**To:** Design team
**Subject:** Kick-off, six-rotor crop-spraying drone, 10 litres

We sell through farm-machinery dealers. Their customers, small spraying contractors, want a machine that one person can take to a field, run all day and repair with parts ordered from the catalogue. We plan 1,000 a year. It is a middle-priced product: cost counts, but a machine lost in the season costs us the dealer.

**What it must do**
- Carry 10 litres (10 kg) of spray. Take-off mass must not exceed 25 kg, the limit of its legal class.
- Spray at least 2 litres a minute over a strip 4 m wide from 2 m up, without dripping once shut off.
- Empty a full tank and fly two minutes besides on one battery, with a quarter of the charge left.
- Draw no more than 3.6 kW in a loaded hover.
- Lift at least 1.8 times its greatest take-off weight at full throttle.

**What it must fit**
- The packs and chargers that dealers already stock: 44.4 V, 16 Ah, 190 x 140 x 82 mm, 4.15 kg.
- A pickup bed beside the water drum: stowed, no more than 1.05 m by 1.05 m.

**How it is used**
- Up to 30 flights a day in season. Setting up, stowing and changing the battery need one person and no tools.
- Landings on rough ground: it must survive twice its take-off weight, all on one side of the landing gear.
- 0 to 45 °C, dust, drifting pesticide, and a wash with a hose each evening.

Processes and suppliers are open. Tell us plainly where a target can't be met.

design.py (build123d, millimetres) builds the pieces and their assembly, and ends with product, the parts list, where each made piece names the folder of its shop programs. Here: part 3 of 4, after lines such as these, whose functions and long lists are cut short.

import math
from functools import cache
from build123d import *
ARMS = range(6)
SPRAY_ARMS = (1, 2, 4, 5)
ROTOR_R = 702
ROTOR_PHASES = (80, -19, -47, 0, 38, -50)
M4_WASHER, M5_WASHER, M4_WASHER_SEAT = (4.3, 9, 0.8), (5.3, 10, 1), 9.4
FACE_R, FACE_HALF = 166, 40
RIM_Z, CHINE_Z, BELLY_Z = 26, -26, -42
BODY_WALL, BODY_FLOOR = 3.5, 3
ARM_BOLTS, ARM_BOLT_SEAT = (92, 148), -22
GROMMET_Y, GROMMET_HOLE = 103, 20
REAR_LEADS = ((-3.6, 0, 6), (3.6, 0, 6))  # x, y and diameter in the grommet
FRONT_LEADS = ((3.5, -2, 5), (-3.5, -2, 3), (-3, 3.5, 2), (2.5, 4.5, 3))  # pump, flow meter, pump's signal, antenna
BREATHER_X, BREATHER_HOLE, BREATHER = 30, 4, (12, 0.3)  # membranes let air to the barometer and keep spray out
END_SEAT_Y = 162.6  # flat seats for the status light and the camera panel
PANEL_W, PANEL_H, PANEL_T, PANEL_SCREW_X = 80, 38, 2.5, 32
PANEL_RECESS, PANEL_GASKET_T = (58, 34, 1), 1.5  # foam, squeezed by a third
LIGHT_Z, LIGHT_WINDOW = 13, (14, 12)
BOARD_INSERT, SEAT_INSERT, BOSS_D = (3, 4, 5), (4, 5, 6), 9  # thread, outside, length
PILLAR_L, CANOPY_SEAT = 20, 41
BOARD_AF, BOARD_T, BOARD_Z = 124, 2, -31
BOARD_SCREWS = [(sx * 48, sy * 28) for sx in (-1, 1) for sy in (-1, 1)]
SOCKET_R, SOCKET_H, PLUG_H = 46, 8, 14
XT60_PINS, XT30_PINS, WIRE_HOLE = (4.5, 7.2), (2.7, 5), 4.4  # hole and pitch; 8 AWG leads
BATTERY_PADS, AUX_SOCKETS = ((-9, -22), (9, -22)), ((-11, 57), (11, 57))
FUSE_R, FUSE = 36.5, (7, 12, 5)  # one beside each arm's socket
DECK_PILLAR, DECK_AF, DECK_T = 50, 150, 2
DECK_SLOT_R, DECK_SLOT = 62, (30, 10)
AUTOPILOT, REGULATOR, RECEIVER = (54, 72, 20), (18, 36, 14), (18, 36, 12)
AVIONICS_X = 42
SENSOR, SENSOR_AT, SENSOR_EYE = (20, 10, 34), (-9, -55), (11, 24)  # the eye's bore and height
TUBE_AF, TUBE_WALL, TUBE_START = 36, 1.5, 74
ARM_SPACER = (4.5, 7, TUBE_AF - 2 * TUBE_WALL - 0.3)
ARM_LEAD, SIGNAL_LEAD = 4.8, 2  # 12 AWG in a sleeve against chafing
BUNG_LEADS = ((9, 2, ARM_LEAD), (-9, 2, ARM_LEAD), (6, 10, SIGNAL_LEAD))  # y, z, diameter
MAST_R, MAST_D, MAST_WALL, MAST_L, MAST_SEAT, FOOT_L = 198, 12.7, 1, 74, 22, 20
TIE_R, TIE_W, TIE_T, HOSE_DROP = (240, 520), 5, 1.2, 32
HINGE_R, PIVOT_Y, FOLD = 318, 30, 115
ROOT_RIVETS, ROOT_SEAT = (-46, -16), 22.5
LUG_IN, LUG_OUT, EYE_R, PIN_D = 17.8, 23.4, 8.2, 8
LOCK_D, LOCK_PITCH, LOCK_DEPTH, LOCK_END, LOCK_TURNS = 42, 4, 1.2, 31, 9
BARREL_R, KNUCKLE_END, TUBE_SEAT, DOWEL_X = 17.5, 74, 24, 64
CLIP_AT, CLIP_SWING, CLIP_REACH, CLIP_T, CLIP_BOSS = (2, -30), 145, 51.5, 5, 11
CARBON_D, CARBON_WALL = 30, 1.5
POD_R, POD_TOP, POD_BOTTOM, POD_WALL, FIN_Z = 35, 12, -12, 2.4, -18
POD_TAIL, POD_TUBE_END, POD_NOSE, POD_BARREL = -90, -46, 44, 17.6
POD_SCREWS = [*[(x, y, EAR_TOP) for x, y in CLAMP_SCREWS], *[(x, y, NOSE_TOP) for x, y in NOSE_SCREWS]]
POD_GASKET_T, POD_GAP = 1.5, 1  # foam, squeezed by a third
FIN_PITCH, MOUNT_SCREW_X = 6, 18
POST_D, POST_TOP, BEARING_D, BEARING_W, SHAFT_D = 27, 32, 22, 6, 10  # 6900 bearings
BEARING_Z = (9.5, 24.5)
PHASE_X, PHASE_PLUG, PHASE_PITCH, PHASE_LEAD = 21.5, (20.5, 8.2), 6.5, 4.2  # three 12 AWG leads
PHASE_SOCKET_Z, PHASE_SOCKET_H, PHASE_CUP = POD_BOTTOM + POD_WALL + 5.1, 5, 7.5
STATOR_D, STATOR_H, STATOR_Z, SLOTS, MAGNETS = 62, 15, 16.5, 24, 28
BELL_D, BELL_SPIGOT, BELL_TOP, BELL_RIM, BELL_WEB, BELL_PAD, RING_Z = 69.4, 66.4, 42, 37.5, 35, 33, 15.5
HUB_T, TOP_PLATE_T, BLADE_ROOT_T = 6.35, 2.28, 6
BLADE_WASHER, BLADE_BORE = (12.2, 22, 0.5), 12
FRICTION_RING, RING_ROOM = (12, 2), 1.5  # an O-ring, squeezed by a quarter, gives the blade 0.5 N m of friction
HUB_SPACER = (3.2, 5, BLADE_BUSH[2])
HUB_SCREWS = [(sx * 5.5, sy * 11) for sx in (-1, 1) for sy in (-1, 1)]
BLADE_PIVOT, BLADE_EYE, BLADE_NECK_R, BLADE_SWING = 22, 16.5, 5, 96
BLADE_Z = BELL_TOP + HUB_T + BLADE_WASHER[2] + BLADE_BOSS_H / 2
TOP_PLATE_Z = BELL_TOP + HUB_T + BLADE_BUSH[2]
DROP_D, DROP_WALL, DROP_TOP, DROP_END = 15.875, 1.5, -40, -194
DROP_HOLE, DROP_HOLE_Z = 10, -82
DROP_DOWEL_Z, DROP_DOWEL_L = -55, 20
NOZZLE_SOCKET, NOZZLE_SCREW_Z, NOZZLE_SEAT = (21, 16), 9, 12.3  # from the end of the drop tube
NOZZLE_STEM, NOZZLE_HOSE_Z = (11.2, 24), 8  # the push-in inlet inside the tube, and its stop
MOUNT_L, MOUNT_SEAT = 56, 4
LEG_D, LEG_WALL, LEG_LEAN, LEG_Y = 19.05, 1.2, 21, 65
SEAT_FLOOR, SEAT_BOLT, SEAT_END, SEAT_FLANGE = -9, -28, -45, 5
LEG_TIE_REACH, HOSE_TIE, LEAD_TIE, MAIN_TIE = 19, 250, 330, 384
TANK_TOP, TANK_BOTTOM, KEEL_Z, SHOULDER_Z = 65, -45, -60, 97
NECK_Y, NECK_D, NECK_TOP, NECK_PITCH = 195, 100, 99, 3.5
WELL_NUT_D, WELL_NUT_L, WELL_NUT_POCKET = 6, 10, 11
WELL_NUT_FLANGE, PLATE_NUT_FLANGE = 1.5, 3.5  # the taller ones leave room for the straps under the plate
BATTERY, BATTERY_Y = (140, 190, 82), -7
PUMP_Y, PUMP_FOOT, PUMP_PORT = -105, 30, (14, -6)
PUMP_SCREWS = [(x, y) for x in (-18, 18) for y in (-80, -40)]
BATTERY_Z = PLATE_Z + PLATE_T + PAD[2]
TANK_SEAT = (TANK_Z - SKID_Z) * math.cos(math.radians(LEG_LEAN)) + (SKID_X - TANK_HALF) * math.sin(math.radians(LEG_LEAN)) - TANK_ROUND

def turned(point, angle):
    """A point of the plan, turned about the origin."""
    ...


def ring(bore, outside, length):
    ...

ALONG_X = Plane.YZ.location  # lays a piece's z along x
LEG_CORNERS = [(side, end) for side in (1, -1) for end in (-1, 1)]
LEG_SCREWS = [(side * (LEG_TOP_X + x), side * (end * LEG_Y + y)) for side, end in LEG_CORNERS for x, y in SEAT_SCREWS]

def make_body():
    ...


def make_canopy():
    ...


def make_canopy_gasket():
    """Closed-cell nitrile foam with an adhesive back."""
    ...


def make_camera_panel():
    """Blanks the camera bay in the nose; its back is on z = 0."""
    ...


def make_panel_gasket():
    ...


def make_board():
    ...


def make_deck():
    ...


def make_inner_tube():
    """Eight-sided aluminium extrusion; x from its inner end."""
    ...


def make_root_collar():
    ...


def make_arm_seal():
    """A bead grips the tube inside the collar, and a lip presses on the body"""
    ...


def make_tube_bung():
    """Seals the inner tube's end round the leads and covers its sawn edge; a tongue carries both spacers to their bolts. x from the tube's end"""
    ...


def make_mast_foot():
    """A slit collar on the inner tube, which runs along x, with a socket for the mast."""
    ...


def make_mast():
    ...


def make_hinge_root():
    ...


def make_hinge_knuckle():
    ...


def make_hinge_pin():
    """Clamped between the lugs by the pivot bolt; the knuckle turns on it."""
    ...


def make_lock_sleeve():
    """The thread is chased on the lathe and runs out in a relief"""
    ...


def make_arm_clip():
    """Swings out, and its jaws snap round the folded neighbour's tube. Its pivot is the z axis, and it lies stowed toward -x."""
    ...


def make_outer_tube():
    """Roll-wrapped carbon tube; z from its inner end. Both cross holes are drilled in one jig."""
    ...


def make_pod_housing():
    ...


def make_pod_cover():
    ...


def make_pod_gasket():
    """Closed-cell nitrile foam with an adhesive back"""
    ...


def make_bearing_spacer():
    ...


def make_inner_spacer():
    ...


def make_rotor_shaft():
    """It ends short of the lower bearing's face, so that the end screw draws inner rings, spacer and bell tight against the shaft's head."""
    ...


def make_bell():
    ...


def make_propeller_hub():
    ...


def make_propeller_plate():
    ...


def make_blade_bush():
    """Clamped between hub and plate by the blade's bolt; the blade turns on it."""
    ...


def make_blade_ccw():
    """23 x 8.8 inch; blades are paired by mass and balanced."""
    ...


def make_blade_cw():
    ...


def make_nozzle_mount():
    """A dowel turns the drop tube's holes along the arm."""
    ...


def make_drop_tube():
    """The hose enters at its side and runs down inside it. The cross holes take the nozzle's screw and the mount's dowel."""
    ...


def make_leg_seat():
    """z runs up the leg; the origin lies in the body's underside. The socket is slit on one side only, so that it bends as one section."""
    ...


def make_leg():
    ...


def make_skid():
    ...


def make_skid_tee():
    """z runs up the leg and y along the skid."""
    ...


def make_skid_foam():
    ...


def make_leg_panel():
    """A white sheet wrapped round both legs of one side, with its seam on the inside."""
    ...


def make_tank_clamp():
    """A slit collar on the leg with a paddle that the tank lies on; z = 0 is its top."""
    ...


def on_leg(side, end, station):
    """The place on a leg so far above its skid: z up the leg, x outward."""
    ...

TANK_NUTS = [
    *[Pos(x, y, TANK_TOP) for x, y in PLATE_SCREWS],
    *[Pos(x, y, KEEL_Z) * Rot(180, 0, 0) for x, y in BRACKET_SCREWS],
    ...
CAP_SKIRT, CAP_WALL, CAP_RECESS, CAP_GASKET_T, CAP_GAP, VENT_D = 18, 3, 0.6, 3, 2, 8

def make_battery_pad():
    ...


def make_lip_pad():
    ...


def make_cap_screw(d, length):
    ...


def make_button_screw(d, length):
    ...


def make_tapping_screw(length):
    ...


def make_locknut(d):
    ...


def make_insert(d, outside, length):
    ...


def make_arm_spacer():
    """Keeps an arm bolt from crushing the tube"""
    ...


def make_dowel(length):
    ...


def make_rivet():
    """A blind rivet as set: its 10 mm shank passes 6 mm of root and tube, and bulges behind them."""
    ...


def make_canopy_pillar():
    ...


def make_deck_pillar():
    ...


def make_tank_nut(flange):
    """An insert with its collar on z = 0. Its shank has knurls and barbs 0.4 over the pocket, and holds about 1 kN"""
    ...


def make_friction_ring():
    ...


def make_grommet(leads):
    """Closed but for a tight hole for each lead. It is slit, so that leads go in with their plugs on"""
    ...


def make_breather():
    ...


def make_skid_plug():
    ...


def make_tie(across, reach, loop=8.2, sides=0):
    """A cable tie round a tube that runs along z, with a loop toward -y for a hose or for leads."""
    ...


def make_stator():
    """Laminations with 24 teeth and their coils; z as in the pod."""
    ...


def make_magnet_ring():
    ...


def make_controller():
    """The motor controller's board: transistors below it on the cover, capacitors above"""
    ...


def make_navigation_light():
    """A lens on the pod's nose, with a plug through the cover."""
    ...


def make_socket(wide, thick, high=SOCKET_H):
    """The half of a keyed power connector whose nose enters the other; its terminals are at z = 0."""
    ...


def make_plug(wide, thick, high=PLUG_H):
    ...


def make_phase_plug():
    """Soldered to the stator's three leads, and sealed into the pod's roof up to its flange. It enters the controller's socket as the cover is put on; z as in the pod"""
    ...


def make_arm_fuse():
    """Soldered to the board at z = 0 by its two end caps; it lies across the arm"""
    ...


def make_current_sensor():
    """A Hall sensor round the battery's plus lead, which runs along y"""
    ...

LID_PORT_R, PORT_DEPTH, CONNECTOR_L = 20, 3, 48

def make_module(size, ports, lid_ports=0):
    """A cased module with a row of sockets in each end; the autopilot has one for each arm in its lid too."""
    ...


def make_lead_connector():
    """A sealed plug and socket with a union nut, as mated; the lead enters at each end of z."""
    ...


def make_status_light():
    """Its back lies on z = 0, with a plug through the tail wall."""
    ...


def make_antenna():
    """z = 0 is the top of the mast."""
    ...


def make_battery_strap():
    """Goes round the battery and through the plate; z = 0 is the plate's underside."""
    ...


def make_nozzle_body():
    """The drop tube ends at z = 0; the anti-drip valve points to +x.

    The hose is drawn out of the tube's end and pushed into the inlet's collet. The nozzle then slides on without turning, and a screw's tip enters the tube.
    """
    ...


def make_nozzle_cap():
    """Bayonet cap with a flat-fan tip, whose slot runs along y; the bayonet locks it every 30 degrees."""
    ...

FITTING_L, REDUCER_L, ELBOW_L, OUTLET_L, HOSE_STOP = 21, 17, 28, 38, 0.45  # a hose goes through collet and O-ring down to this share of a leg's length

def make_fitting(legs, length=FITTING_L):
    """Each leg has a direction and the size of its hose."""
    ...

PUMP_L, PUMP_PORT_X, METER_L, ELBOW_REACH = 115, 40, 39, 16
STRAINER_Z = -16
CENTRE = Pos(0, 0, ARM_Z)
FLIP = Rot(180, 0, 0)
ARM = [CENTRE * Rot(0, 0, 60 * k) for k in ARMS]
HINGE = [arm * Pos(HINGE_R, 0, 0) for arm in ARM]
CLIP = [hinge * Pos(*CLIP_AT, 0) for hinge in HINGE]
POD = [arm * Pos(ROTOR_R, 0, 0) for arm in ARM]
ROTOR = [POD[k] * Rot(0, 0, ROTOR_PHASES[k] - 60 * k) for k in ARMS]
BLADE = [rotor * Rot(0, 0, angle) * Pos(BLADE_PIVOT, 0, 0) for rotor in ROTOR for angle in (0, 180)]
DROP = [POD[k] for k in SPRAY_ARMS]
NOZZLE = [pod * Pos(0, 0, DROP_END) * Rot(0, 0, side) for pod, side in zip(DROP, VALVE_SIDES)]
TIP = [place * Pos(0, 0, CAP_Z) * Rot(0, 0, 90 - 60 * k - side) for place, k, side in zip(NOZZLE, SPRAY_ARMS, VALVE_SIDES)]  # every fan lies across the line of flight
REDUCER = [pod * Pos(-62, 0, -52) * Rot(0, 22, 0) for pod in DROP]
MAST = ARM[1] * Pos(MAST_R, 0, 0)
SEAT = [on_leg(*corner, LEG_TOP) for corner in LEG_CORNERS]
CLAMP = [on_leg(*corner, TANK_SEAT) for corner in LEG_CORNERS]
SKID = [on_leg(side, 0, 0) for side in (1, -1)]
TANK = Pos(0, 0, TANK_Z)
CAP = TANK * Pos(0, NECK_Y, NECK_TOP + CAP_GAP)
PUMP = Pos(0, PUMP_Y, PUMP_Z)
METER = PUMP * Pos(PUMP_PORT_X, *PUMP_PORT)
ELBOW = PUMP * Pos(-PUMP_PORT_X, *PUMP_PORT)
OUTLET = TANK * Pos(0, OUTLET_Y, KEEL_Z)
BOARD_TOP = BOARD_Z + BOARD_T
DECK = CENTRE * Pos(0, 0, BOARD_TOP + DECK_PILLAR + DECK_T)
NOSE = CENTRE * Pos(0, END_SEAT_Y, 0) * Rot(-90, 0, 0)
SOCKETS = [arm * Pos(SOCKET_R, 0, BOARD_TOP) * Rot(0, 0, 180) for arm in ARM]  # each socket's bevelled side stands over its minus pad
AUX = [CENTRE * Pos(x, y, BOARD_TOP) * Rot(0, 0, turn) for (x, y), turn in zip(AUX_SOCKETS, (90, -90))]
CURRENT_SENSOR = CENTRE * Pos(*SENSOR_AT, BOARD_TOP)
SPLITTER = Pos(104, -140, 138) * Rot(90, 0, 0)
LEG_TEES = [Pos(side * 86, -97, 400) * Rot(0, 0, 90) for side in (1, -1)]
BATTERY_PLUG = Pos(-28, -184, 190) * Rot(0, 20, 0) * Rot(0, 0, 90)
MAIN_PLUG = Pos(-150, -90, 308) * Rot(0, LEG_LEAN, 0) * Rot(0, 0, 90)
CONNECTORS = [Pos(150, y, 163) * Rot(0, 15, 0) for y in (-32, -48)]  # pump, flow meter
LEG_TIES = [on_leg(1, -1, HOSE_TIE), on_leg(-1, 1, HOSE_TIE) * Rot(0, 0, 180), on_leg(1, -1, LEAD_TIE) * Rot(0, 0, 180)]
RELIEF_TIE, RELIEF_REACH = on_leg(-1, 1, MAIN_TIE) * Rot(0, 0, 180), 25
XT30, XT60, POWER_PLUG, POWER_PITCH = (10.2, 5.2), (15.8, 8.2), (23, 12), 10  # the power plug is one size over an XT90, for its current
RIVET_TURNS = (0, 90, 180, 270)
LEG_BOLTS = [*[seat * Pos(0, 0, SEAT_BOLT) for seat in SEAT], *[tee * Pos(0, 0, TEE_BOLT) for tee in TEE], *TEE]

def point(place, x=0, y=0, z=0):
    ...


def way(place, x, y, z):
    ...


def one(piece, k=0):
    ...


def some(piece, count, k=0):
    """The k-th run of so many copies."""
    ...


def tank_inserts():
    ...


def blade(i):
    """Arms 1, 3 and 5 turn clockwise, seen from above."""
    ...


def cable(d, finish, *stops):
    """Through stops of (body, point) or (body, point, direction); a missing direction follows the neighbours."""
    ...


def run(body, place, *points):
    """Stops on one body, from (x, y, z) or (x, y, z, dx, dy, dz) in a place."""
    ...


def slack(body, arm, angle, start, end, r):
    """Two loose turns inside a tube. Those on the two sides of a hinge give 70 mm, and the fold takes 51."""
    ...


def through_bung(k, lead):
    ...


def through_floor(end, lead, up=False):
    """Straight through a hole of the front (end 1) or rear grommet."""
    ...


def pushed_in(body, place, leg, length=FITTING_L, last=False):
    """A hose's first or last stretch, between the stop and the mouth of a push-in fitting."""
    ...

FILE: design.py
def arm_cables(k):
    arm, top, out = f"arm {k + 1}", BOARD_TOP + SOCKET_H + PLUG_H, (1, 0, 0)
    pad, inner, outer = POD_BOTTOM + POD_WALL + 7.8, (FACE_R + 8, HINGE_R - 24, 9.5), (HINGE_R + 100, ROTOR_R - 84, 8)
    leads = []
    for s, colour, lead in zip((1, -1), ("red", "black"), BUNG_LEADS):
        leads.append(cable(ARM_LEAD, f"{colour} rubber", *run("frame", ARM[k], (SOCKET_R, s * XT60_PINS[1] / 2, top, 0, 0, 1), (SOCKET_R + 13, s * 6.5, top + 11, 1, s * 0.25, 0)), *through_bung(k, lead), *run("frame", ARM[k], (ARM_BOLTS[1], s * 9, 0, *out)),
                           *slack("frame", ARM[k], 90 - 90 * s, *inner), *run("frame", ARM[k], (HINGE_R - 5, s * 6, -1, *out)), *run(arm, ARM[k], (HINGE_R + TUBE_SEAT, s * 5, -2, *out), (HINGE_R + DOWEL_X, s * 6, -2, *out)),
                           *slack(arm, ARM[k], 90 - 90 * s, *outer), *run(arm, ARM[k], (ROTOR_R + POD_TUBE_END - 10, s * 4, -2, *out), (ROTOR_R - 27, s * 4, pad, *out))))
    lid = BOARD_TOP + DECK_PILLAR + DECK_T + AUTOPILOT[2]
    leads.append(cable(SIGNAL_LEAD, "white rubber", *run("frame", ARM[k], (LID_PORT_R, 0, lid - PORT_DEPTH, 0, 0, 1), (38, 0, lid + 13, *out), (DECK_SLOT_R, 4, 24, 0, 0, -1)), *through_bung(k, BUNG_LEADS[2]), *run("frame", ARM[k], (ARM_BOLTS[1], 6, 10, *out)),
                       *slack("frame", ARM[k], 90, *inner), *run("frame", ARM[k], (HINGE_R - 5, 2, 7, *out)), *run(arm, ARM[k], (HINGE_R + DOWEL_X, 5, 6, *out)),
                       *slack(arm, ARM[k], 90, *outer), *run(arm, ARM[k], (ROTOR_R + POD_TUBE_END - 10, 0, 3, *out), (ROTOR_R - 27, 0, pad + 1, *out))))
    for y in (-PHASE_PITCH, 0, PHASE_PITCH):
        leads.append(cable(PHASE_LEAD, "black rubber", *run(arm, POD[k], (PHASE_X, y, PHASE_CUP, 0, 0, 1), (PHASE_X, y, STATOR_Z - 2.5, 0, 0, 1))))
    leads.append(cable(1.6, "black rubber", *run(arm, POD[k], (27, 0, pad - 1.8, *out), (POD_R, 0, pad - 2.8, *out))))
    return leads


def beside_leg(side, station, x=0, y=-LEG_TIE_REACH, along=()):
    """A stop beside a rear leg: x outward, y toward the nose."""
    return run("frame", on_leg(side, -side, station), (x, y * side, 0, *along))[0]


def spray_hoses(n):
    k, side = SPRAY_ARMS[n], (1, -1, -1, 1)[n]
    arm, out, end = f"arm {k + 1}", (1, 0, 0), 1 if k < 3 else -1
    start = pushed_in("frame", LEG_TEES[side < 0], (end, 0, 0))
    if end > 0:
        start += run("frame", Pos(), (side * 76, -30, 398, 0, 1, 0), (side * 74, 70, 398, 0, 1, 0))
    return [
        cable(8, "white plastic", *start, *run("frame", ARM[k], (FACE_R + 12, 0, -50), (TIE_R[0], 0, -HOSE_DROP, *out)),
              *run(arm, ARM[k], (HINGE_R + KNUCKLE_END, 0, -HOSE_DROP - 2, *out), (TIE_R[1], 0, -HOSE_DROP, *out)), *pushed_in(arm, REDUCER[n], (-1, 0, 0), REDUCER_L, last=True)),
        cable(6, "white plastic", *pushed_in(arm, REDUCER[n], out, REDUCER_L), *run(arm, DROP[n], (-7, 0, DROP_HOLE_Z, 1, 0, -1.2), (0, 0, DROP_HOLE_Z - 22, 0, 0, -1), (0, 0, DROP_END + NOZZLE_HOSE_Z, 0, 0, -1))),
    ]


def body_cables():
    up, down, aft = (0, 0, 1), (0, 0, -1), (0, -1, 0)
    lid, plug, eye = BOARD_TOP + DECK_PILLAR + DECK_T, BOARD_TOP + SOCKET_H + PLUG_H, BOARD_TOP + SENSOR_EYE[1]
    pack, nose = Pos(0, BATTERY_Y - BATTERY[1] / 2, BATTERY_Z), AUTOPILOT[1] / 2
    pump, meter, signal, antenna = FRONT_LEADS
    leads = []
    for s, colour, (x, y), lead in zip((-1, 1), ("red", "black"), BATTERY_PADS, REAR_LEADS):
        leads.append(cable(lead[2], f"{colour} rubber", *run("frame", CENTRE, (x, y, BOARD_TOP, *up), (x, y - 24, eye, *aft), (x, SENSOR_AT[1] - 8, eye, *aft), (s * 5, -82, eye - 3)), *through_floor(-1, lead),
                           *run("frame", CENTRE, (-26, -GROMMET_Y + s * 3.3, BELLY_Z - 24, -1, 0, 0), (-86, -GROMMET_Y + s * 3.3, BELLY_Z - 14, -1, 0, 0)),
                           beside_leg(-1, MAIN_TIE, -s * 3.1, -RELIEF_REACH, down), *run("frame", MAIN_PLUG, (0, -s * POWER_PITCH / 2, 24, *down))))
        leads.append(cable(lead[2], f"{colour} rubber", *run("frame", pack, (22 + s * 3.2, 0, 72, -0.2, -1, 0), (8 + s * 3.2, -52, 48)), *run("frame", BATTERY_PLUG, (0, -s * 3.2, 85), (0, -s * POWER_PITCH / 2, 30, *down))))
    # Regulator, autopilot, receiver, current sensor, light and antenna
    slot = turned((DECK_SLOT_R, -9), 120)
    leads.append(cable(3, "red rubber", *run("frame", AUX[0], (0, 0, SOCKET_H + PLUG_H, *up)), *run("frame", CENTRE, (*slot, lid - 1, *up), (-33, 44, lid + 14), (-AVIONICS_X, REGULATOR[1] / 2, lid + 7, *aft))))
    for s, size in ((-1, REGULATOR), (1, RECEIVER)):
        leads.append(cable(2.5, "black rubber", *run("frame", DECK, (s * AVIONICS_X, -size[1] / 2, size[2] / 2, *aft), (s * 31, -50, 9, -s, 0, 0), (s * 18, -nose, 10, 0, 1, 0))))
    slot = turned((DECK_SLOT_R, 10), 240)
    leads.append(cable(SIGNAL_LEAD, "black rubber", *run("frame", CURRENT_SENSOR, (-7, 0, SENSOR[2], *up)), *run("frame", DECK, (*slot, -1, *up), (-13, -50, 11), (-9, -nose, 10, 0, 1, 0))))
    leads.append(cable(2.5, "black rubber", *run("frame", DECK, (0, -nose, 10, *aft), (0, -92, 8)), *run("frame", CENTRE, (0, 7 - END_SEAT_Y, LIGHT_Z, *aft))))
    leads.append(cable(antenna[2], "black rubber", *run("frame", MAST, (-4, 13, MAST_SEAT + MAST_L, *down), (-8, 48, 52)), *run("frame", CENTRE, (22, 184, -10, *down), (6, 150, BELLY_Z - 22, *aft)), *through_floor(1, antenna, up=True),
                       *run("frame", DECK, (4, 99, -8), (8, 74, 11), (9, nose, 10, *aft))))
    # The pump's supply, the flow meter and the pump's speed signal go down the right rear leg; supply and signal share a connector
    for lead, (u, v), connector, pin, inside in (
        (pump, (0, 1.55), CONNECTORS[0], -1, [*run("frame", AUX[1], (0, 0, SOCKET_H + PLUG_H, *up)), *run("frame", CENTRE, (6, 78, plug + 14, 0, 1, 0))]),
        (meter, (0, -2.55), CONNECTORS[1], 0, run("frame", DECK, (-9, nose, 10, 0, 1, 0), (-8, 74, 11), (-6, 95, -8))),
        (signal, (2.7, -1.4), CONNECTORS[0], 2.6, run("frame", DECK, (0, nose, 10, 0, 1, 0), (-1, 74, 11), (-2, 99, -8))),
    ):
        leads.append(cable(lead[2], "black rubber", *inside, *through_floor(1, lead), *run("frame", CENTRE, (35 + 2 * v, 70, BELLY_Z - 30 + u), (88 + 2 * v, -10, BELLY_Z - 48 + u)),
                           beside_leg(1, LEAD_TIE, u, LEG_TIE_REACH + v, down), beside_leg(1, TANK_SEAT + 12, u - 2, 25 + 2.4 * v), *run("frame", connector, (pin, 0, CONNECTOR_L / 2, *down))))
    for lead, connector, last in ((pump, CONNECTORS[0], run("frame", PUMP, (112, 80, 0, -1, 0, 0), (24, 85, 4, -1, 0, 0))), (meter, CONNECTORS[1], run("frame", METER, (80, 30, 16, -1, -0.6, 0), (36, 4, 38, -1, -0.2, 0.1), (14, 0, 17, *down)))):
        leads.append(cable(lead[2], "black rubber", *run("frame", connector, (0, 0, -CONNECTOR_L / 2, *down)), *last))
    # Liquid: strainer, pump, flow meter, splitter, a tee on each side
    leads.append(cable(12, "white plastic", *pushed_in("frame", OUTLET * Pos(0, 0, STRAINER_Z), (-1, 0, 0), OUTLET_L), *run("frame", OUTLET, (-74, -42, -28, 0, -1, -0.3)), *pushed_in("frame", ELBOW * Pos(-ELBOW_REACH, 0, 0), (0, 1, 0), ELBOW_L, last=True)))
    leads.append(cable(8, "white plastic", *pushed_in("frame", METER * Pos(METER_L - FITTING_L, 0, 0), (1, 0, 0)), *pushed_in("frame", SPLITTER, down, last=True)))
    for side in (1, -1):
        across = [("frame", [-60, -136, 136], [-1, 0, 0]), ("frame", [-150, -112, 158])] if side < 0 else [("frame", [172, -118, 146])]
        leads.append(cable(8, "white plastic", *pushed_in("frame", SPLITTER, (side, 0, 0)), *across, beside_leg(side, 205), beside_leg(side, HOSE_TIE, along=up), beside_leg(side, 305, -16), *pushed_in("frame", LEG_TEES[side < 0], down, last=True)))
    # The fill cap's tether. Its eye turns round the vent
    leads.append(cable(4, "black rubber", *run("cap", CAP, (0, 13, CAP_WALL + 2.5, 0, 1, 0), (0, NECK_D / 2 + 10, 2)), *run("frame", TANK, (0, NECK_Y + NECK_D / 2, TANK_TOP + 7, *aft))))
    return leads


# ---------------------------------------------------------------- Order of assembly

UP, DOWN = (0, 0, 1), (0, 0, -1)


def put(copies, place=Pos(), source=UP, travel=30):
    return {"put": [copies] if isinstance(copies, str) else copies, "from": way(place, *source), "travel": travel}


def first(copy):
    return {"put": [copy]}


def group(name, *steps):
    return {"group": name, "steps": list(steps)}


def arm_steps(k):
    arm, out, inward = ARM[k], (1, 0, 0), (-1, 0, 0)
    bearing = [[one("Bearing inner ring", 2 * k + i), one("Bearing outer ring", 2 * k + i)] for i in (0, 1)]
    mast = [put("Mast foot-1", arm, inward, 150), put(one("Pinch screw", 4), arm, (0, 1, 0)), put(one("Pinch nut", 4), arm, (0, -1, 0))] if k == 1 else []
    return [
        group(f"bell {k + 1}", first(one("Bell", k)), put(one("Magnet ring", k), source=DOWN), put(one("Rotor shaft", k), travel=40)),
        group(f"motor {k + 1}", first(one("Pod housing", k)), put(bearing[1], source=DOWN, travel=40), put([one("Bearing spacer", k), one("Inner spacer", k)], source=DOWN), put(bearing[0], source=DOWN), put([one("Stator", k), one("Phase plug", k)]),
              put(f"@bell {k + 1}", travel=40), put(one("End washer", k), source=DOWN), put(one("End screw", k), source=DOWN)),
        group(f"controller {k + 1}", first(one("Controller", k)), put(one("Phase socket", k))),
        group(f"cover {k + 1}", first(one("Pod cover", k)), put(f"@controller {k + 1}"), put(one("Navigation light", k), arm, out), put(one("Pod gasket", k))),
        group(f"outer {k + 1}", first(one("Hinge knuckle", k)), put(one("Outer tube", k), arm, out, 60), put(one("Tube dowel", k), travel=40), put(one("Hinge pin", k), travel=45)),
        group(f"bung {k + 1}", first(one("Tube bung", k)), put(some("Arm spacer", 2, k), travel=40)),
        group(f"whole arm {k + 1}", first(one("Inner tube", k)), put(f"@bung {k + 1}", arm, inward, 90), put(one("Hinge root", k), arm, out, 70),
              *[put(some("Hinge rivet", 2, 4 * k + i), arm * Rot(turn, 0, 0)) for i, turn in enumerate(RIVET_TURNS)],
              put(f"@outer {k + 1}", arm, (0, 1, 0), 70), put(one("Pivot washer", k)), put(one("Pivot bolt", k), travel=65), put(one("Pivot nut", k), source=DOWN),
              {**put(one("Lock sleeve", k), arm, out, 340), "lead": LOCK_PITCH, "at": point(HINGE[k])}, put(one("Arm clip", k), arm, (0, -1, 0)), put(one("Clip bolt", k), travel=45), put(one("Clip nut", k), source=DOWN),
              *mast, put(one("Root collar", k), arm, inward, 120), put(one("Arm seal", k), arm, inward, 120),
              put(f"@motor {k + 1}"), put(f"@cover {k + 1}", source=DOWN), put(some("Pod screw", 6, k))),
        put(f"@whole arm {k + 1}", arm, out, 110),
        put(some("Arm washer", 2, k), source=DOWN), put(some("Arm bolt", 2, k), source=DOWN, travel=60), put(one("Arm nut", k)), put(one("Canopy pillar", k)),
    ]


def gear_steps(s):
    skid, steps, tees = SKID[s], [], []
    for n in (2 * s, 2 * s + 1):
        end = LEG_CORNERS[n][1]
        steps += [put(one("Leg seat", n), source=DOWN), put(some("Seat washer", 4, n), source=DOWN, travel=15), put(some("Seat screw", 4, n), source=DOWN, travel=15), put(one("Leg", n), skid, DOWN, 50), *cross_bolt(n),
                  put(one("Tank clamp", n), skid, DOWN, 220), put(one("Pinch screw", n), skid, (0, 1, 0)), put(one("Pinch nut", n), skid, (0, -1, 0))]
        tees += [put(one("Skid tee", n), skid, (0, end, 0), 200), *cross_bolt(8 + n), put(one("Skid foam", n), skid, (0, end, 0), 170), put(one("Skid plug", n), skid, (0, end, 0))]
    return [*steps, put(one("Leg panel", s), skid, DOWN, 190), group(f"skid {s + 1}", first(one("Skid", s)), *tees), put(f"@skid {s + 1}", skid, DOWN, 45), *cross_bolt(4 + 2 * s), *cross_bolt(5 + 2 * s)]


def cross_bolt(n):
    return [put(one("Leg bolt", n), LEG_BOLTS[n], (1, 0, 0), 35), put(one("Leg nut", n), LEG_BOLTS[n], (-1, 0, 0), 10)]

def propeller_steps(k):
    """Everything is threaded onto the bolts and screws, which centre it. The bolts are then driven into the hub, and the screws into the bell."""
    stack = [some("Blade bush", 2, k), some("Hub spacer", 4, k), some("Friction ring", 2, k), [blade(2 * k), blade(2 * k + 1)], some("Blade washer", 2, k), one("Propeller hub", k)]
    return [group(f"propeller {k + 1}", first(one("Propeller plate", k)), put([*some("Blade bolt", 2, k), *some("Hub screw", 4, k)]), *[put(copies, source=DOWN) for copies in stack]), put(f"@propeller {k + 1}")]


def assembly_order():
    tail, nose = (0, -1, 0), (0, 1, 0)
    return [
        first("Body-1"), put(some("Insert", 4), travel=60), put(some("Seat insert", 16), source=DOWN), put(["Grommet-1", "Front grommet-1"], source=DOWN), put(some("Breather", 2), travel=70),
        group("board", first("Distribution board-1"), put([*some("Arm socket", 6), *some("Aux socket", 2), *some("Arm fuse", 6), "Current sensor-1"])), put("@board", travel=70), put(some("Deck pillar", 4), travel=70),
        put("Status light-1", source=tail), group("panel", first("Camera panel-1"), put("Panel gasket-1", source=tail)), put("@panel", source=nose), put(some("Panel screw", 2), source=nose),
        *gear_steps(0), *gear_steps(1),
        *[step for k in ARMS for step in arm_steps(k)],
        put([*some("Arm plug", 6), *some("Aux plug", 2)], travel=60), put("Deck-1"), put(some("Deck screw", 4)), put(["Autopilot-1", "Regulator-1", "Receiver-1"]), put("Mast-1"), put("Antenna-1"),
        group("pump", {"put": ["Pump-1", "Pump rotor-1"]}, put("Flow meter-1", source=(1, 0, 0)), put("Inlet elbow-1", source=(-1, 0, 0)), put("Pump bracket-1"), put(some("Pump screw", 4))),
        group("cap", first("Fill cap-1"), put("Cap gasket-1", source=DOWN), put("Vent-1")),
        group("plate", first("Battery plate-1"), put(some("Battery pad", 2)), put(some("Lip pad", 2)), {"put": some("Battery strap", 2), "in_place": "threaded"}),
        group("tank", first("Tank-1"), *[put(copy, place) for copy, place in zip(tank_inserts(), TANK_NUTS)], put("Filler neck-1"), put("Outlet-1", source=DOWN), put("@pump", source=DOWN), put(some("Tank screw", 4, 1), source=DOWN, travel=12),
              put("@plate", travel=50), put(some("Tank screw", 4)), put("@cap")),
        put("@tank", source=nose, travel=370), *[put(one("Clamp screw", n), CLAMP[n], DOWN) for n in range(4)],
        put(some("Nozzle mount", 4), source=DOWN), put(some("Mount screw", 8), source=DOWN, travel=60), put(some("Drop tube", 4), source=DOWN, travel=45),
        *[step for n in range(4) for step in (put(one("Drop dowel", n), DROP[n], (1, 0, 0)), put([one("Nozzle body", n), one("Nozzle cap", n)], source=DOWN), put(one("Nozzle screw", n), NOZZLE[n], nose, 10))],
        put([*some("Hose tee", 3), *some("Hose reducer", 4), "Main plug-1"], source=tail), put(["Lead connector-1", "Meter connector-1"], source=DOWN),
        {"put": [*some("Inner hose tie", 4), *some("Outer hose tie", 4), *some("Leg tie", 3), "Relief tie-1"], "in_place": "tied"},
        put("Canopy gasket-1"), put("Canopy-1", travel=60), put(some("Canopy washer", 6)), put(some("Canopy screw", 6)),
        *[step for k in ARMS for step in propeller_steps(k)],
        {"put": ["Battery-1"], "path": [[0, 0, 8], [0, -240, 0]]}, put("Battery plug-1", source=tail),
    ]


# ---------------------------------------------------------------- Motion

UNLOCKED = 360 * LOCK_TURNS  # the thread lets go after three turns, and the sleeve then slides back
BLADE_STOWED = 78


def stowed(k, turns=0):
    """Rotor across the arm, blades laid back along it, sleeve off the tongue."""
    across = (60 * k + 90 - ROTOR_PHASES[k]) % 360
    return {f"rotor {k + 1}": across + 360 * turns, f"blade {2 * k + 1}": BLADE_STOWED, f"blade {2 * k + 2}": -BLADE_STOWED, f"lock {k + 1}": UNLOCKED}


def arm_joints(k):
    n, ahead, beyond = k + 1, (k + 1) % 6, (k + 2) % 6
    room = {**stowed(k), **stowed(ahead), **stowed(beyond), f"fold {beyond + 1}": 80, f"fold {ahead + 1}": FOLD}  # the arms ahead fold first
    return [
        {"name": f"fold {n}", "type": "hinge", "on": "frame", "moves": f"arm {n}", "at": point(HINGE[k], 0, PIVOT_Y), "axis": UP, "range": [0, FOLD], "after": room, "holds_by": [one("Lock sleeve", k), one("Hinge root", k)]},
        {"name": f"lock {n}", "type": "screw", "on": f"arm {n}", "moves": f"sleeve {n}", "at": point(HINGE[k], LOCK_END), "axis": way(ARM[k], 1, 0, 0), "pitch": LOCK_PITCH, "range": [0, UNLOCKED], "comes_out": True},
        {"name": f"clip {n}", "type": "hinge", "on": "frame", "moves": f"clip {n}", "at": point(CLIP[k]), "axis": UP, "range": [0, CLIP_SWING], "holds_by": [one("Arm clip", k), one("Hinge root", k)]},
        {"name": f"rotor {n}", "type": "hinge", "on": f"arm {n}", "moves": f"rotor {n}", "at": point(POD[k], 0, 0, BEARING_Z[1]), "axis": UP},
        *[{"name": f"blade {i + 1}", "type": "hinge", "on": f"rotor {n}", "moves": f"blade {i + 1}", "at": point(BLADE[i], 0, 0, BLADE_Z), "axis": UP, "range": [-BLADE_SWING, BLADE_SWING], "holds_by": [one("Friction ring", i), blade(i)]} for i in (2 * k, 2 * k + 1)],
    ]


def arm_bodies(k):
    n = k + 1
    spray = [copy for s, arm in enumerate(SPRAY_ARMS) if arm == k for copy in (*(one(p, s) for p in ("Nozzle mount", "Drop tube", "Drop dowel", "Nozzle body", "Nozzle cap", "Nozzle screw", "Outer hose tie", "Hose reducer")), *some("Mount screw", 2, s))]
    return {
        f"arm {n}": [*(one(p, k) for p in ("Hinge knuckle", "Outer tube", "Tube dowel", "Pod housing", "Pod cover", "Pod gasket", "Controller", "Phase plug", "Phase socket", "Navigation light", "Stator", "Bearing spacer")),
                     *some("Bearing outer ring", 2, k), *some("Pod screw", 6, k), *spray],
        f"sleeve {n}": [one("Lock sleeve", k)],
        f"clip {n}": [one("Arm clip", k)],
        f"rotor {n}": [*(one(p, k) for p in ("Bell", "Magnet ring", "Rotor shaft", "Inner spacer", "End washer", "End screw", "Propeller hub", "Propeller plate")), *some("Bearing inner ring", 2, k), *some("Hub screw", 4, k),
                       *some("Hub spacer", 4, k), *some("Blade bolt", 2, k), *some("Blade bush", 2, k), *some("Blade washer", 2, k), *some("Friction ring", 2, k)],
        **{f"blade {i + 1}": [blade(i)] for i in (2 * k, 2 * k + 1)},
    }


def all_joins():
    pairs = [("Arm seal", "Inner tube", "press"), ("Root collar", "Arm seal", "press"), ("Hinge root", "Inner tube", "glue"), ("Outer tube", "Hinge knuckle", "glue"), ("Tube dowel", "Hinge knuckle", "glue"),
             ("Stator", "Pod housing", "glue"), ("Magnet ring", "Bell", "glue"), ("Navigation light", "Pod cover", "glue"), ("Arm plug", "Arm socket", "press"),
             ("Tube bung", "Inner tube", "press"), ("Pod gasket", "Pod cover", "glue"), ("Phase plug", "Pod housing", "glue"), ("Phase socket", "Controller", "solder"), ("Phase plug", "Phase socket", "press"),
             ("Controller", "Pod cover", "glue")]  # the controller is potted in a heat-conducting compound
    fours = [("Drop tube", "Nozzle mount", "glue"), ("Drop dowel", "Nozzle mount", "glue"), ("Outer hose tie", None, "tie"), ("Inner hose tie", None, "tie"), ("Tank clamp", "Leg", "clamp")]
    return [
        *[[one(a, k), one(b, k), how] for a, b, how in pairs for k in ARMS],
        *[[one(a, n), one(b, n) if b else one(a.split()[0] + " tube", SPRAY_ARMS[n]), how] for a, b, how in fours for n in range(4)],
        *[[one("Bearing outer ring", i), one("Pod housing", i // 2), "glue"] for i in range(12)],
        *[[one("Arm spacer", i), one("Tube bung", i // 2), "press"] for i in range(12)],
        *[[one("Leg tie", n), one("Leg", leg), "tie"] for n, leg in enumerate((0, 3, 0))], ["Relief tie-1", "Leg-4", "tie"],
        *[[one(a, n), one("Skid", n // 2), "press"] for a in ("Skid foam", "Skid plug") for n in range(4)],
        *[[one("Leg panel", n // 2), one("Leg", n), "glue"] for n in range(4)],  # double-sided tape
        *[[copy, "Body-1", "press"] for copy in (*some("Insert", 4), *some("Seat insert", 16))],  # knurled, and melted in with a hot tip
        *[[copy, "Body-1", "press"] for copy in ("Grommet-1", "Front grommet-1")],  # they snap in by their lips
        *[[copy, "Body-1", "glue"] for copy in some("Breather", 2)], ["Current sensor-1", "Distribution board-1", "glue"],
        *[[copy, "Distribution board-1", "solder"] for copy in (*some("Arm socket", 6), *some("Aux socket", 2), *some("Arm fuse", 6))],
        *[[one("Aux plug", n), one("Aux socket", n), "press"] for n in (0, 1)],
        *[[copy, "Deck-1", "glue"] for copy in ("Autopilot-1", "Regulator-1", "Receiver-1")],  # foam tape, which damps them and peels off
        *[[copy, "Tank-1", "press"] for copy in tank_inserts()],  # melted into their blind pockets
        *[[copy, "Battery plate-1", "glue"] for copy in (*some("Battery pad", 2), *some("Lip pad", 2))],
        *[[copy, "Battery-1", "tie"] for copy in some("Battery strap", 2)],  # drawn tight through a buckle and closed by hook and loop
        ["Canopy gasket-1", "Body-1", "glue"], ["Panel gasket-1", "Camera panel-1", "glue"],
        ["Status light-1", "Body-1", "glue"], ["Mast foot-1", "Inner tube-2", "clamp"], ["Mast-1", "Mast foot-1", "glue"], ["Antenna-1", "Mast-1", "glue"],
        ["Outlet-1", "Tank-1", "weld"], ["Filler neck-1", "Tank-1", "weld"],
        ["Vent-1", "Fill cap-1", "press"], ["Cap gasket-1", "Fill cap-1", "press"],  # the vent's barb and the cap's thread keep them in
    ]


def made(material, finish, **more):
    return {"material": material, "finish": finish, **more}


def unit(name, finish, material, grams, **more):
    return {"bought": name, "finish": finish, "material": material, "grams": grams, **more}


def thread(male, d, pitch, start, end):
    return {"male": male, "d": d, "pitch": pitch, "from": list(start), "to": list(end)}


NYLON, ALLOY, BLACK, ANODISED, MILKY = "PA6-GF30", "aluminium 6061-T6", "black plastic", "black anodised", "#eef1f0 plastic"
MADE = {
    "Body": made(NYLON, BLACK),
    "Canopy": made("ASA", "#17b072 plastic"),
    "Canopy gasket": made("foam", "black rubber"),
    "Camera panel": made(NYLON, BLACK),
    "Panel gasket": made("foam", "black rubber"),
    "Distribution board": made("FR4", BLACK),
    "Deck": made("phenolic laminate", BLACK),
    "Inner tube": made("aluminium 6063-T6", ANODISED),
    "Tube bung": made("rubber EPDM", "black rubber"),
    "Root collar": made(NYLON, BLACK),
    "Arm seal": made("rubber EPDM", "black rubber"),
    "Mast foot": made(NYLON, BLACK),
    "Mast": made(ALLOY, ANODISED),
    "Hinge root": made(NYLON, BLACK),
    "Hinge knuckle": made(NYLON, BLACK),
    "Hinge pin": made("stainless steel 420", "stainless steel"),
    "Lock sleeve": made(NYLON, BLACK),
    "Arm clip": made("PA6", BLACK),
    "Pod housing": made("aluminium A380", "black paint"),
    "Pod cover": made("aluminium A380", "black paint"),
    "Pod gasket": made("foam", "black rubber"),
    "Bearing spacer": made(ALLOY, "aluminium"),
    "Inner spacer": made("stainless steel 303", "stainless steel"),
    "Rotor shaft": made("stainless steel 303", "stainless steel"),
    "Bell": made(ALLOY, ANODISED),
    "Propeller hub": made(ALLOY, ANODISED),
    "Propeller plate": made(ALLOY, ANODISED),
    "Blade bush": made("stainless steel 303", "stainless steel"),
    "Blade CW": made(NYLON, "#4b4f55 plastic"),
    "Blade CCW": made(NYLON, "#4b4f55 plastic"),
    "Nozzle mount": made(NYLON, BLACK),
    "Drop tube": made(ALLOY, ANODISED),
    "Leg seat": made(NYLON, BLACK),
    "Leg": made(ALLOY, ANODISED),
    "Skid": made(ALLOY, ANODISED),
    "Skid tee": made(NYLON, BLACK),
    "Skid foam": made("foam", "#3b3735 rubber"),
    "Leg panel": made("ASA", "white plastic"),
    "Tank clamp": made(NYLON, BLACK),
    "Tank": made("HDPE", MILKY),
    "Filler neck": made("HDPE", MILKY, threads=[thread(True, NECK_D, NECK_PITCH, (0, 0, NECK_TOP - TANK_TOP - CAP_SKIRT), (0, 0, NECK_TOP - TANK_TOP))]),
    "Fill cap": made("PP", BLACK, threads=[thread(False, NECK_D, NECK_PITCH, (0, 0, -CAP_SKIRT), (0, 0, -CAP_GAP))]),
    "Cap gasket": made("foam", "white rubber"),
    "Battery plate": made("aluminium 5052-H32", ANODISED),
    "Battery pad": made("rubber EPDM", "black rubber"),
    "Lip pad": made("rubber EPDM", "black rubber"),
    "Pump bracket": made("aluminium 5052-H32", ANODISED),
}
STANDARD = {  # screws without a locknut take threadlocker, but for the tapping screws and those of the canopy and the nozzles
    "Insert": "INSERT M3x5", "Arm bolt": "ISO4762 M4x50", "Arm washer": "ISO7089 M4", "Arm nut": "ISO10511 M4", "Canopy screw": "ISO7380 M4x10", "Canopy washer": "NYLON M4", "Panel screw": "TAPPING 2.9x9.5", "Deck screw": "ISO7380 M3x8",
    "Pivot bolt": "ISO4762 M5x55", "Pivot washer": "ISO7089 M5", "Pivot nut": "ISO7040 M5", "Clip bolt": "ISO7380 M4x35", "Clip nut": "ISO10511 M4", "Tube dowel": "ISO2338 3x35",
    "Pod screw": "ISO4762 M3x12", "Bearing inner ring": "BEARING 6900", "Bearing outer ring": "BEARING 6900", "End screw": "ISO7380 M4x8",
    "Hub screw": "ISO7380 M3x28", "Blade bolt": "ISO7380 M5x20", "Friction ring": "ORING 12x2", "Mount screw": "ISO4762 M3x10", "Drop dowel": "ISO2338 3x20", "Nozzle screw": "ISO7380 M3x6",
    "Seat insert": "INSERT M4x6", "Seat screw": "ISO4762 M4x12", "Seat washer": "ISO7089 M4",
    "Leg bolt": "ISO4762 M3x30", "Leg nut": "ISO10511 M3", "Pinch screw": "ISO4762 M3x16", "Pinch nut": "ISO10511 M3", "Tank screw": "ISO7380 M4x10", "Clamp screw": "ISO4762 M4x12", "Pump screw": "ISO7380 M4x8",
}
MOTOR = "frameless outrunner motor 6215, 180 rpm/V, 44.4 V"
NOZZLE_SET = "anti-drip nozzle with 6 mm push-in inlet and 110 degree flat-fan tip 015"
PUMP_SET = "diaphragm pump 5 L/min with brushless motor 44.4 V 60 W and built-in controller, PWM speed input"
UNITS = {
    "Stator": unit(MOTOR, "copper", "copper", 215),
    "Magnet ring": unit(MOTOR, "blackened steel", "steel", 95),
    "Controller": unit("potted FOC motor controller board 80 A, 44.4 V", "green plastic", "FR4", 60),
    "Phase plug": unit("three-pole motor plug with sealing flange, 3.5 mm contacts, 60 A", BLACK, "PA6", 5),
    "Phase socket": unit("three-pole motor socket for a board, 3.5 mm contacts, 60 A", BLACK, "PA6", 4),
    "Navigation light": unit("LED navigation light 5 V 1 W", "#d9dcd8 plastic", "PC", 4),
    "End washer": unit("washer 4.3 x 13 x 1.5", "stainless steel", "stainless steel 304", 1.4),
    "Blade washer": unit("nylon shim washer 12.2 x 22 x 0.5", BLACK, "PA6", 0.15),
    "Hub spacer": unit("round spacer 3.2 x 5 x 12", "aluminium", "aluminium", 0.4),
    "Hinge rivet": unit("blind rivet ISO 15983 3.2 x 10, grip 5 to 6.5", "stainless steel", "stainless steel 304", 0.7, set=True),
    "Outer tube": unit("carbon fibre tube 30 x 27, cut to length and cross-drilled", "#26282c plastic", "carbon fibre", 65),
    "Canopy pillar": unit("hexagon spacer M4 x 20, female", "aluminium", "aluminium", 2.3, threads=[thread(False, 4, 0.7, (0, 0, 0), (0, 0, PILLAR_L))]),
    "Deck pillar": unit("hexagon spacer M3 x 50, male and female", "aluminium", "aluminium", 3.5, threads=[thread(True, 3, 0.5, (0, 0, 0), (0, 0, -6)), thread(False, 3, 0.5, (0, 0, DECK_PILLAR), (0, 0, DECK_PILLAR - 9))]),
    "Arm spacer": unit("round spacer 4.5 x 7, cut to 32.7", "aluminium", "aluminium", 2),
    **{name: unit(f"heat-set insert M4 x {WELL_NUT_L}, knurled and barbed, with a {flange} mm collar", "stainless steel", "stainless steel 316", grams, threads=[thread(False, 4, 0.7, (0, 0, flange), (0, 0, -WELL_NUT_L))])
       for name, flange, grams in (("Tank nut", WELL_NUT_FLANGE, 1.9), ("Plate nut", PLATE_NUT_FLANGE, 2.7))},
    "Grommet": unit("split sealing grommet for a 20 mm hole and two 6 mm leads", "black rubber", "rubber EPDM", 2),
    "Front grommet": unit("split sealing grommet for a 20 mm hole and four leads of 2 to 5 mm", "black rubber", "rubber EPDM", 2),
    "Breather": unit("self-adhesive vent 12 mm, a membrane on a polyester ring", "white plastic", "PET", 0.05),
    "Skid plug": unit("rubber tube plug 19 mm", "black rubber", "rubber EPDM", 2),
    "Inner hose tie": unit("cable tie with hose loop, on a 36 mm tube", BLACK, "PA6", 1.2, flexible=True),
    "Outer hose tie": unit("cable tie with hose loop, on a 30 mm tube", BLACK, "PA6", 1.1, flexible=True),
    "Leg tie": unit("cable tie with 8 mm loop, on a 19 mm tube", BLACK, "PA6", 0.8, flexible=True),
    "Relief tie": unit("cable tie with 13 mm loop, on a 19 mm tube", BLACK, "PA6", 1, flexible=True),
    "Lead connector": unit("sealed inline plug and socket, 4 poles, 5 A", BLACK, "PA6", 9),
    "Meter connector": unit("sealed inline plug and socket, 3 poles, 5 A", BLACK, "PA6", 9),  # its halves don't mate with the pump's, which carry 44.4 V
    "Arm socket": unit("XT60 socket, 60 A", "#e8b21c plastic", "PA6", 4),
    "Arm plug": unit("XT60 plug, 60 A", "#e8b21c plastic", "PA6", 4),
    "Aux socket": unit("XT30 socket, 15 A", "#e8b21c plastic", "PA6", 1),
    "Aux plug": unit("XT30 plug, 15 A", "#e8b21c plastic", "PA6", 1),
    "Arm fuse": unit("board fuse 60 A, 60 V DC, blows within 1 s at 360 A", "white plastic", "PBT", 1.5),
    "Battery plug": unit("anti-spark power socket with 7 mm contacts, 150 A, 300 A for 10 s", "#e8b21c plastic", "PA6", 22),
    "Main plug": unit("power plug with 7 mm contacts, 150 A, 300 A for 10 s", "#e07a1c plastic", "PA6", 18),
    "Current sensor": unit("Hall current sensor 300 A, 5 V", BLACK, "PBT", 14),
    "Autopilot": unit("autopilot with gyros, accelerometers and barometer, 5 V 4 W", "grey plastic", "aluminium", 90),
    "Regulator": unit("power module 44.4 V to 5 V 3 A, with voltage sensing", BLACK, "aluminium", 25),
    "Receiver": unit("radio receiver 2.4 GHz, 5 V", BLACK, "ABS", 14),
    "Status light": unit("LED status light 5 V 1 W with sealed push button", "#8d9390 plastic", "PC", 7),
    "Antenna": unit("satellite antenna with compass, 5 V", BLACK, "ABS", 45),
    "Battery": unit("lithium polymer battery 12S 44.4 V 16 Ah 25 C, with protection and thermistor", "#1d1f20 plastic", "lithium polymer", 4150),
    "Battery strap": unit("hook-and-loop strap 20 mm", "black fabric", "fabric", 12, flexible=True),
    "Nozzle body": unit(NOZZLE_SET, BLACK, "acetal (POM)", 26, threads=[thread(False, 3, 0.5, (0, NOZZLE_SEAT, NOZZLE_SCREW_Z), (0, DROP_D / 2, NOZZLE_SCREW_Z))]),
    "Nozzle cap": unit(NOZZLE_SET, "#0aa872 plastic", "acetal (POM)", 8),
    "Hose tee": unit("push-in tee 8 mm", "#23253a plastic", "PBT", 11),
    "Hose reducer": unit("push-in reducer 8 to 6 mm", BLACK, "PBT", 6),
    "Pump": unit(PUMP_SET, BLACK, "PA6-GF30", 290, threads=[*[thread(False, 4, 0.7, (x, y - PUMP_Y, PUMP_FOOT), (x, y - PUMP_Y, PUMP_FOOT - 9)) for x, y in PUMP_SCREWS], *[thread(False, 12, 1, (s * PUMP_PORT_X, *PUMP_PORT), (s * (PUMP_PORT_X - 9), *PUMP_PORT)) for s in (-1, 1)]]),
    "Inlet elbow": unit("push-in swivel elbow 12 mm, M12 x 1", "#35306e plastic", "PBT", 12, threads=[thread(True, 12, 1, (0, 0, 0), (8, 0, 0))]),
    "Pump rotor": unit(PUMP_SET, "blackened steel", "steel", 100),
    "Flow meter": unit("turbine flow meter 5 V, 0.3 to 6 L/min, with 8 mm push-in outlet", BLACK, "acetal (POM)", 28, threads=[thread(True, 12, 1, (0, 0, 0), (-8, 0, 0))]),
    "Outlet": unit("spin-weld tank outlet with 50 mesh strainer and 12 mm push-in fitting", BLACK, "HDPE", 18),
    "Vent": unit("one-way vent plug", "black rubber", "rubber FKM", 4),
}


if __name__ == "__main__":
    tube, collar, seal, root, knuckle, pin, sleeve, clip, carbon = (make_inner_tube(), make_root_collar(), make_arm_seal(), make_hinge_root(), make_hinge_knuckle(), make_hinge_pin(), make_lock_sleeve(), make_arm_clip(), make_outer_tube())
    housing, cover, spacer, shaft, bell, hub, plate = make_pod_housing(), make_pod_cover(), make_bearing_spacer(), make_rotor_shaft(), make_bell(), make_propeller_hub(), make_propeller_plate()
    stator, magnets, controller, light, blade_cw, blade_ccw = make_stator(), make_magnet_ring(), make_controller(), make_navigation_light(), make_blade_cw(), make_blade_ccw()
    inner_ring, outer_ring, inner_spacer, bush, rivet = ring(SHAFT_D, 13.8, BEARING_W), ring(14.4, BEARING_D, BEARING_W), make_inner_spacer(), make_blade_bush(), make_rivet()
    end_washer, m4_washer, m5_washer, blade_washer, friction_ring = ring(4.3, 13, 1.5), ring(*M4_WASHER), ring(*M5_WASHER), ring(*BLADE_WASHER), make_friction_ring()
    inner_tie, outer_tie, leg_tie, connector = make_tie(TUBE_AF, HOSE_DROP, sides=8), make_tie(CARBON_D, HOSE_DROP), make_tie(LEG_D, LEG_TIE_REACH), make_lead_connector()
    mount, drop, nozzle, nozzle_cap = make_nozzle_mount(), make_drop_tube(), make_nozzle_body(), make_nozzle_cap()
    seat, leg, skid, tee, foam, skid_plug, panel, clamp = make_leg_seat(), make_leg(), make_skid(), make_skid_tee(), make_skid_foam(), make_skid_plug(), make_leg_panel(), make_tank_clamp()
    insert, seat_insert, dowel, drop_dowel, pillar, deck_pillar = make_insert(*BOARD_INSERT), make_insert(*SEAT_INSERT), make_dowel(2 * BARREL_R), make_dowel(DROP_DOWEL_L), make_canopy_pillar(), make_deck_pillar()
    tank_nut, plate_nut, breather, strap = make_tank_nut(WELL_NUT_FLANGE), make_tank_nut(PLATE_NUT_FLANGE), make_breather(), make_battery_strap()
    bung, pod_gasket, phase_plug, phase_socket, hub_spacer = make_tube_bung(), make_pod_gasket(), make_phase_plug(), make_socket(*PHASE_PLUG, PHASE_SOCKET_H), ring(*HUB_SPACER)
    arm_socket, arm_plug, aux_socket, aux_plug = make_socket(*XT60), make_plug(*XT60), make_socket(*XT30), make_plug(*XT30)
    hose_tee, reducer, pad = make_fitting([((1, 0, 0), 8), ((-1, 0, 0), 8), (DOWN, 8)]), make_fitting([((-1, 0, 0), 8), ((1, 0, 0), 6)], REDUCER_L), make_battery_pad()
    arm_spacer, lip_pad, arm_fuse, top = make_arm_spacer(), make_lip_pad(), make_arm_fuse(), TUBE_AF / 2
    assembly = Compound(children=[
        CENTRE * make_body(),  # Body-1
        CENTRE * make_canopy(),  # Canopy-1
        CENTRE * Pos(0, 0, RIM_Z) * make_canopy_gasket(),  # Canopy gasket-1
        *[arm * Pos(ARM_BOLTS[1], 0, CANOPY_SEAT) * m4_washer for arm in ARM],  # Canopy washer
        *[arm * Pos(ARM_BOLTS[1], 0, CANOPY_SEAT + M4_WASHER[2]) * make_button_screw(4, 10) for arm in ARM],  # Canopy screw
        NOSE * make_camera_panel(),  # Camera panel-1
        NOSE * Pos(0, 0, PANEL_RECESS[2] - PANEL_GASKET_T) * make_panel_gasket(),  # Panel gasket-1
        *[NOSE * Pos(x, 0, PANEL_T) * make_tapping_screw(9.5) for x in (-PANEL_SCREW_X, PANEL_SCREW_X)],  # Panel screw
        CENTRE * Pos(0, -END_SEAT_Y, LIGHT_Z) * Rot(90, 0, 0) * make_status_light(),  # Status light-1
        *[CENTRE * Pos(x, y, BOARD_Z) * insert for x, y in BOARD_SCREWS],  # Insert
        *[CENTRE * Pos(x, y, BELLY_Z) * FLIP * seat_insert for x, y in LEG_SCREWS],  # Seat insert
        CENTRE * Pos(0, -GROMMET_Y, BELLY_Z) * make_grommet(REAR_LEADS),  # Grommet-1
        CENTRE * Pos(0, GROMMET_Y, BELLY_Z) * make_grommet(FRONT_LEADS),  # Front grommet-1
        *[CENTRE * Pos(x, 0, BELLY_Z + BODY_FLOOR) * breather for x in (-BREATHER_X, BREATHER_X)],  # Breather
        CENTRE * Pos(0, 0, BOARD_Z) * make_board(),  # Distribution board-1
        CURRENT_SENSOR * make_current_sensor(),  # Current sensor-1
        *[place * arm_socket for place in SOCKETS],  # Arm socket
        *[place * Pos(0, 0, SOCKET_H) * arm_plug for place in SOCKETS],  # Arm plug
        *[place * aux_socket for place in AUX],  # Aux socket
        *[place * Pos(0, 0, SOCKET_H) * aux_plug for place in AUX],  # Aux plug
        *[arm * Pos(FUSE_R, 0, BOARD_TOP) * arm_fuse for arm in ARM],  # Arm fuse
        *[CENTRE * Pos(x, y, BOARD_TOP) * deck_pillar for x, y in BOARD_SCREWS],  # Deck pillar
        DECK * Pos(0, 0, -DECK_T) * make_deck(),  # Deck-1
        *[DECK * Pos(x, y, 0) * make_button_screw(3, 8) for x, y in BOARD_SCREWS],  # Deck screw
        DECK * make_module(AUTOPILOT, 5, len(ARMS)),  # Autopilot-1
        DECK * Pos(-AVIONICS_X, 0, 0) * make_module(REGULATOR, 1),  # Regulator-1
        DECK * Pos(AVIONICS_X, 0, 0) * make_module(RECEIVER, 1),  # Receiver-1
        MAST * make_mast_foot(),  # Mast foot-1
        MAST * Pos(0, 0, MAST_SEAT) * make_mast(),  # Mast-1
        MAST * Pos(0, 0, MAST_SEAT + MAST_L) * make_antenna(),  # Antenna-1
        *[arm * Pos(TUBE_START, 0, 0) * tube for arm in ARM],  # Inner tube
        *[arm * Pos(x, 0, ARM_BOLT_SEAT) * FLIP * m4_washer for arm in ARM for x in ARM_BOLTS],  # Arm washer
        *[arm * Pos(x, 0, ARM_BOLT_SEAT - M4_WASHER[2]) * FLIP * make_cap_screw(4, 50) for arm in ARM for x in ARM_BOLTS],  # Arm bolt
        *[arm * Pos(TUBE_START, 0, 0) * bung for arm in ARM],  # Tube bung
        *[arm * Pos(x, 0, -ARM_SPACER[2] / 2) * arm_spacer for arm in ARM for x in ARM_BOLTS],  # Arm spacer
        *[arm * Pos(ARM_BOLTS[0], 0, top) * make_locknut(4) for arm in ARM],  # Arm nut
        *[arm * Pos(ARM_BOLTS[1], 0, top) * pillar for arm in ARM],  # Canopy pillar
        *[arm * Pos(FACE_R, 0, 0) * ALONG_X * collar for arm in ARM],  # Root collar
        *[arm * Pos(FACE_R, 0, 0) * ALONG_X * seal for arm in ARM],  # Arm seal
        *[hinge * root for hinge in HINGE],  # Hinge root
        *[hinge * Rot(turn, 0, 0) * Pos(x, 0, ROOT_SEAT) * rivet for hinge in HINGE for turn in RIVET_TURNS for x in ROOT_RIVETS],  # Hinge rivet
        *[hinge * knuckle for hinge in HINGE],  # Hinge knuckle
        *[hinge * Pos(0, PIVOT_Y, 0.05 - LUG_IN) * pin for hinge in HINGE],  # Hinge pin
        *[hinge * Pos(0, PIVOT_Y, LUG_OUT) * m5_washer for hinge in HINGE],  # Pivot washer
        *[hinge * Pos(0, PIVOT_Y, LUG_OUT + M5_WASHER[2]) * make_cap_screw(5, 55) for hinge in HINGE],  # Pivot bolt
        *[hinge * Pos(0, PIVOT_Y, -LUG_OUT) * FLIP * make_locknut(5) for hinge in HINGE],  # Pivot nut
        *[hinge * ALONG_X * sleeve for hinge in HINGE],  # Lock sleeve
        *[place * clip for place in CLIP],  # Arm clip
        *[place * Pos(0, 0, CLIP_BOSS + 3.5) * make_button_screw(4, 35) for place in CLIP],  # Clip bolt
        *[place * Pos(0, 0, -CLIP_BOSS - 3.5) * FLIP * make_locknut(4) for place in CLIP],  # Clip nut
        *[hinge * Pos(TUBE_SEAT, 0, 0) * ALONG_X * carbon for hinge in HINGE],  # Outer tube
        *[hinge * Pos(DOWEL_X, 0, -BARREL_R) * dowel for hinge in HINGE],  # Tube dowel
        *[pod * housing for pod in POD],  # Pod housing
        *[pod * cover for pod in POD],  # Pod cover
        *[pod * Pos(0, 0, -POD_GAP) * pod_gasket for pod in POD],  # Pod gasket
        *[pod * Pos(x, y, z) * make_cap_screw(3, 12) for pod in POD for x, y, z in POD_SCREWS],  # Pod screw
        *[pod * controller for pod in POD],  # Controller
        *[pod * Pos(PHASE_X, 0, PHASE_SOCKET_Z) * phase_socket for pod in POD],  # Phase socket
        *[pod * Pos(PHASE_X, 0, 0) * phase_plug for pod in POD],  # Phase plug
        *[pod * light for pod in POD],  # Navigation light
        *[pod * stator for pod in POD],  # Stator
        *[pod * Pos(0, 0, z) * outer_ring for pod in POD for z in BEARING_Z],  # Bearing outer ring
        *[pod * Pos(0, 0, z) * inner_ring for pod in POD for z in BEARING_Z],  # Bearing inner ring
        *[pod * Pos(0, 0, BEARING_Z[0] + BEARING_W) * spacer for pod in POD],  # Bearing spacer
        *[rotor * Pos(0, 0, BEARING_Z[0] + BEARING_W) * inner_spacer for rotor in ROTOR],  # Inner spacer
        *[rotor * shaft for rotor in ROTOR],  # Rotor shaft
        *[rotor * Pos(0, 0, BEARING_Z[0] - 1.5) * end_washer for rotor in ROTOR],  # End washer
        *[rotor * Pos(0, 0, BEARING_Z[0] - 1.5) * FLIP * make_button_screw(4, 8) for rotor in ROTOR],  # End screw
        *[rotor * bell for rotor in ROTOR],  # Bell
        *[rotor * magnets for rotor in ROTOR],  # Magnet ring
        *[rotor * Pos(0, 0, BELL_TOP) * hub for rotor in ROTOR],  # Propeller hub
        *[rotor * Pos(x, y, BELL_TOP + HUB_T) * hub_spacer for rotor in ROTOR for x, y in HUB_SCREWS],  # Hub spacer
        *[rotor * Pos(x, y, TOP_PLATE_Z + TOP_PLATE_T) * make_button_screw(3, 28) for rotor in ROTOR for x, y in HUB_SCREWS],  # Hub screw
        *[place * Pos(0, 0, BELL_TOP + HUB_T) * bush for place in BLADE],  # Blade bush
        *[place * Pos(0, 0, BELL_TOP + HUB_T) * blade_washer for place in BLADE],  # Blade washer
        *[place * Pos(0, 0, TOP_PLATE_Z - RING_ROOM / 2) * friction_ring for place in BLADE],  # Friction ring
        *[place * Pos(0, 0, BLADE_Z) * blade_cw for i, place in enumerate(BLADE) if i // 2 % 2 == 0],  # Blade CW
        *[place * Pos(0, 0, BLADE_Z) * blade_ccw for i, place in enumerate(BLADE) if i // 2 % 2 == 1],  # Blade CCW
        *[rotor * Pos(0, 0, TOP_PLATE_Z) * plate for rotor in ROTOR],  # Propeller plate
        *[place * Pos(0, 0, TOP_PLATE_Z + TOP_PLATE_T) * make_button_screw(5, 20) for place in BLADE],  # Blade bolt
        *[pod * Pos(0, 0, FIN_Z) * mount for pod in DROP],  # Nozzle mount
        *[pod * Pos(x, 0, FIN_Z - MOUNT_SEAT) * FLIP * make_cap_screw(3, 10) for pod in DROP for x in (-MOUNT_SCREW_X, MOUNT_SCREW_X)],  # Mount screw
        *[pod * Pos(0, 0, DROP_END) * drop for pod in DROP],  # Drop tube
        *[pod * Pos(-DROP_DOWEL_L / 2, 0, DROP_DOWEL_Z) * ALONG_X * drop_dowel for pod in DROP],  # Drop dowel
        *[place * nozzle for place in NOZZLE],  # Nozzle body
        *[place * nozzle_cap for place in TIP],  # Nozzle cap
        *[place * Pos(0, NOZZLE_SEAT, NOZZLE_SCREW_Z) * Rot(-90, 0, 0) * make_button_screw(3, 6) for place in NOZZLE],  # Nozzle screw
        *[ARM[k] * Pos(TIE_R[0], 0, 0) * ALONG_X * inner_tie for k in SPRAY_ARMS],  # Inner hose tie
        *[ARM[k] * Pos(TIE_R[1], 0, 0) * ALONG_X * outer_tie for k in SPRAY_ARMS],  # Outer hose tie
        *[place * leg_tie for place in LEG_TIES],  # Leg tie
        RELIEF_TIE * make_tie(LEG_D, RELIEF_REACH, 12.6),  # Relief tie-1
        CONNECTORS[0] * connector,  # Lead connector-1
        CONNECTORS[1] * connector,  # Meter connector-1
        *[place * reducer for place in REDUCER],  # Hose reducer

        *[place * hose_tee for place in (SPLITTER, *LEG_TEES)],  # Hose tee
        *[place * seat for place in SEAT],  # Leg seat
        *[CENTRE * Pos(x, y, BELLY_Z - SEAT_FLANGE) * FLIP * m4_washer for x, y in LEG_SCREWS],  # Seat washer
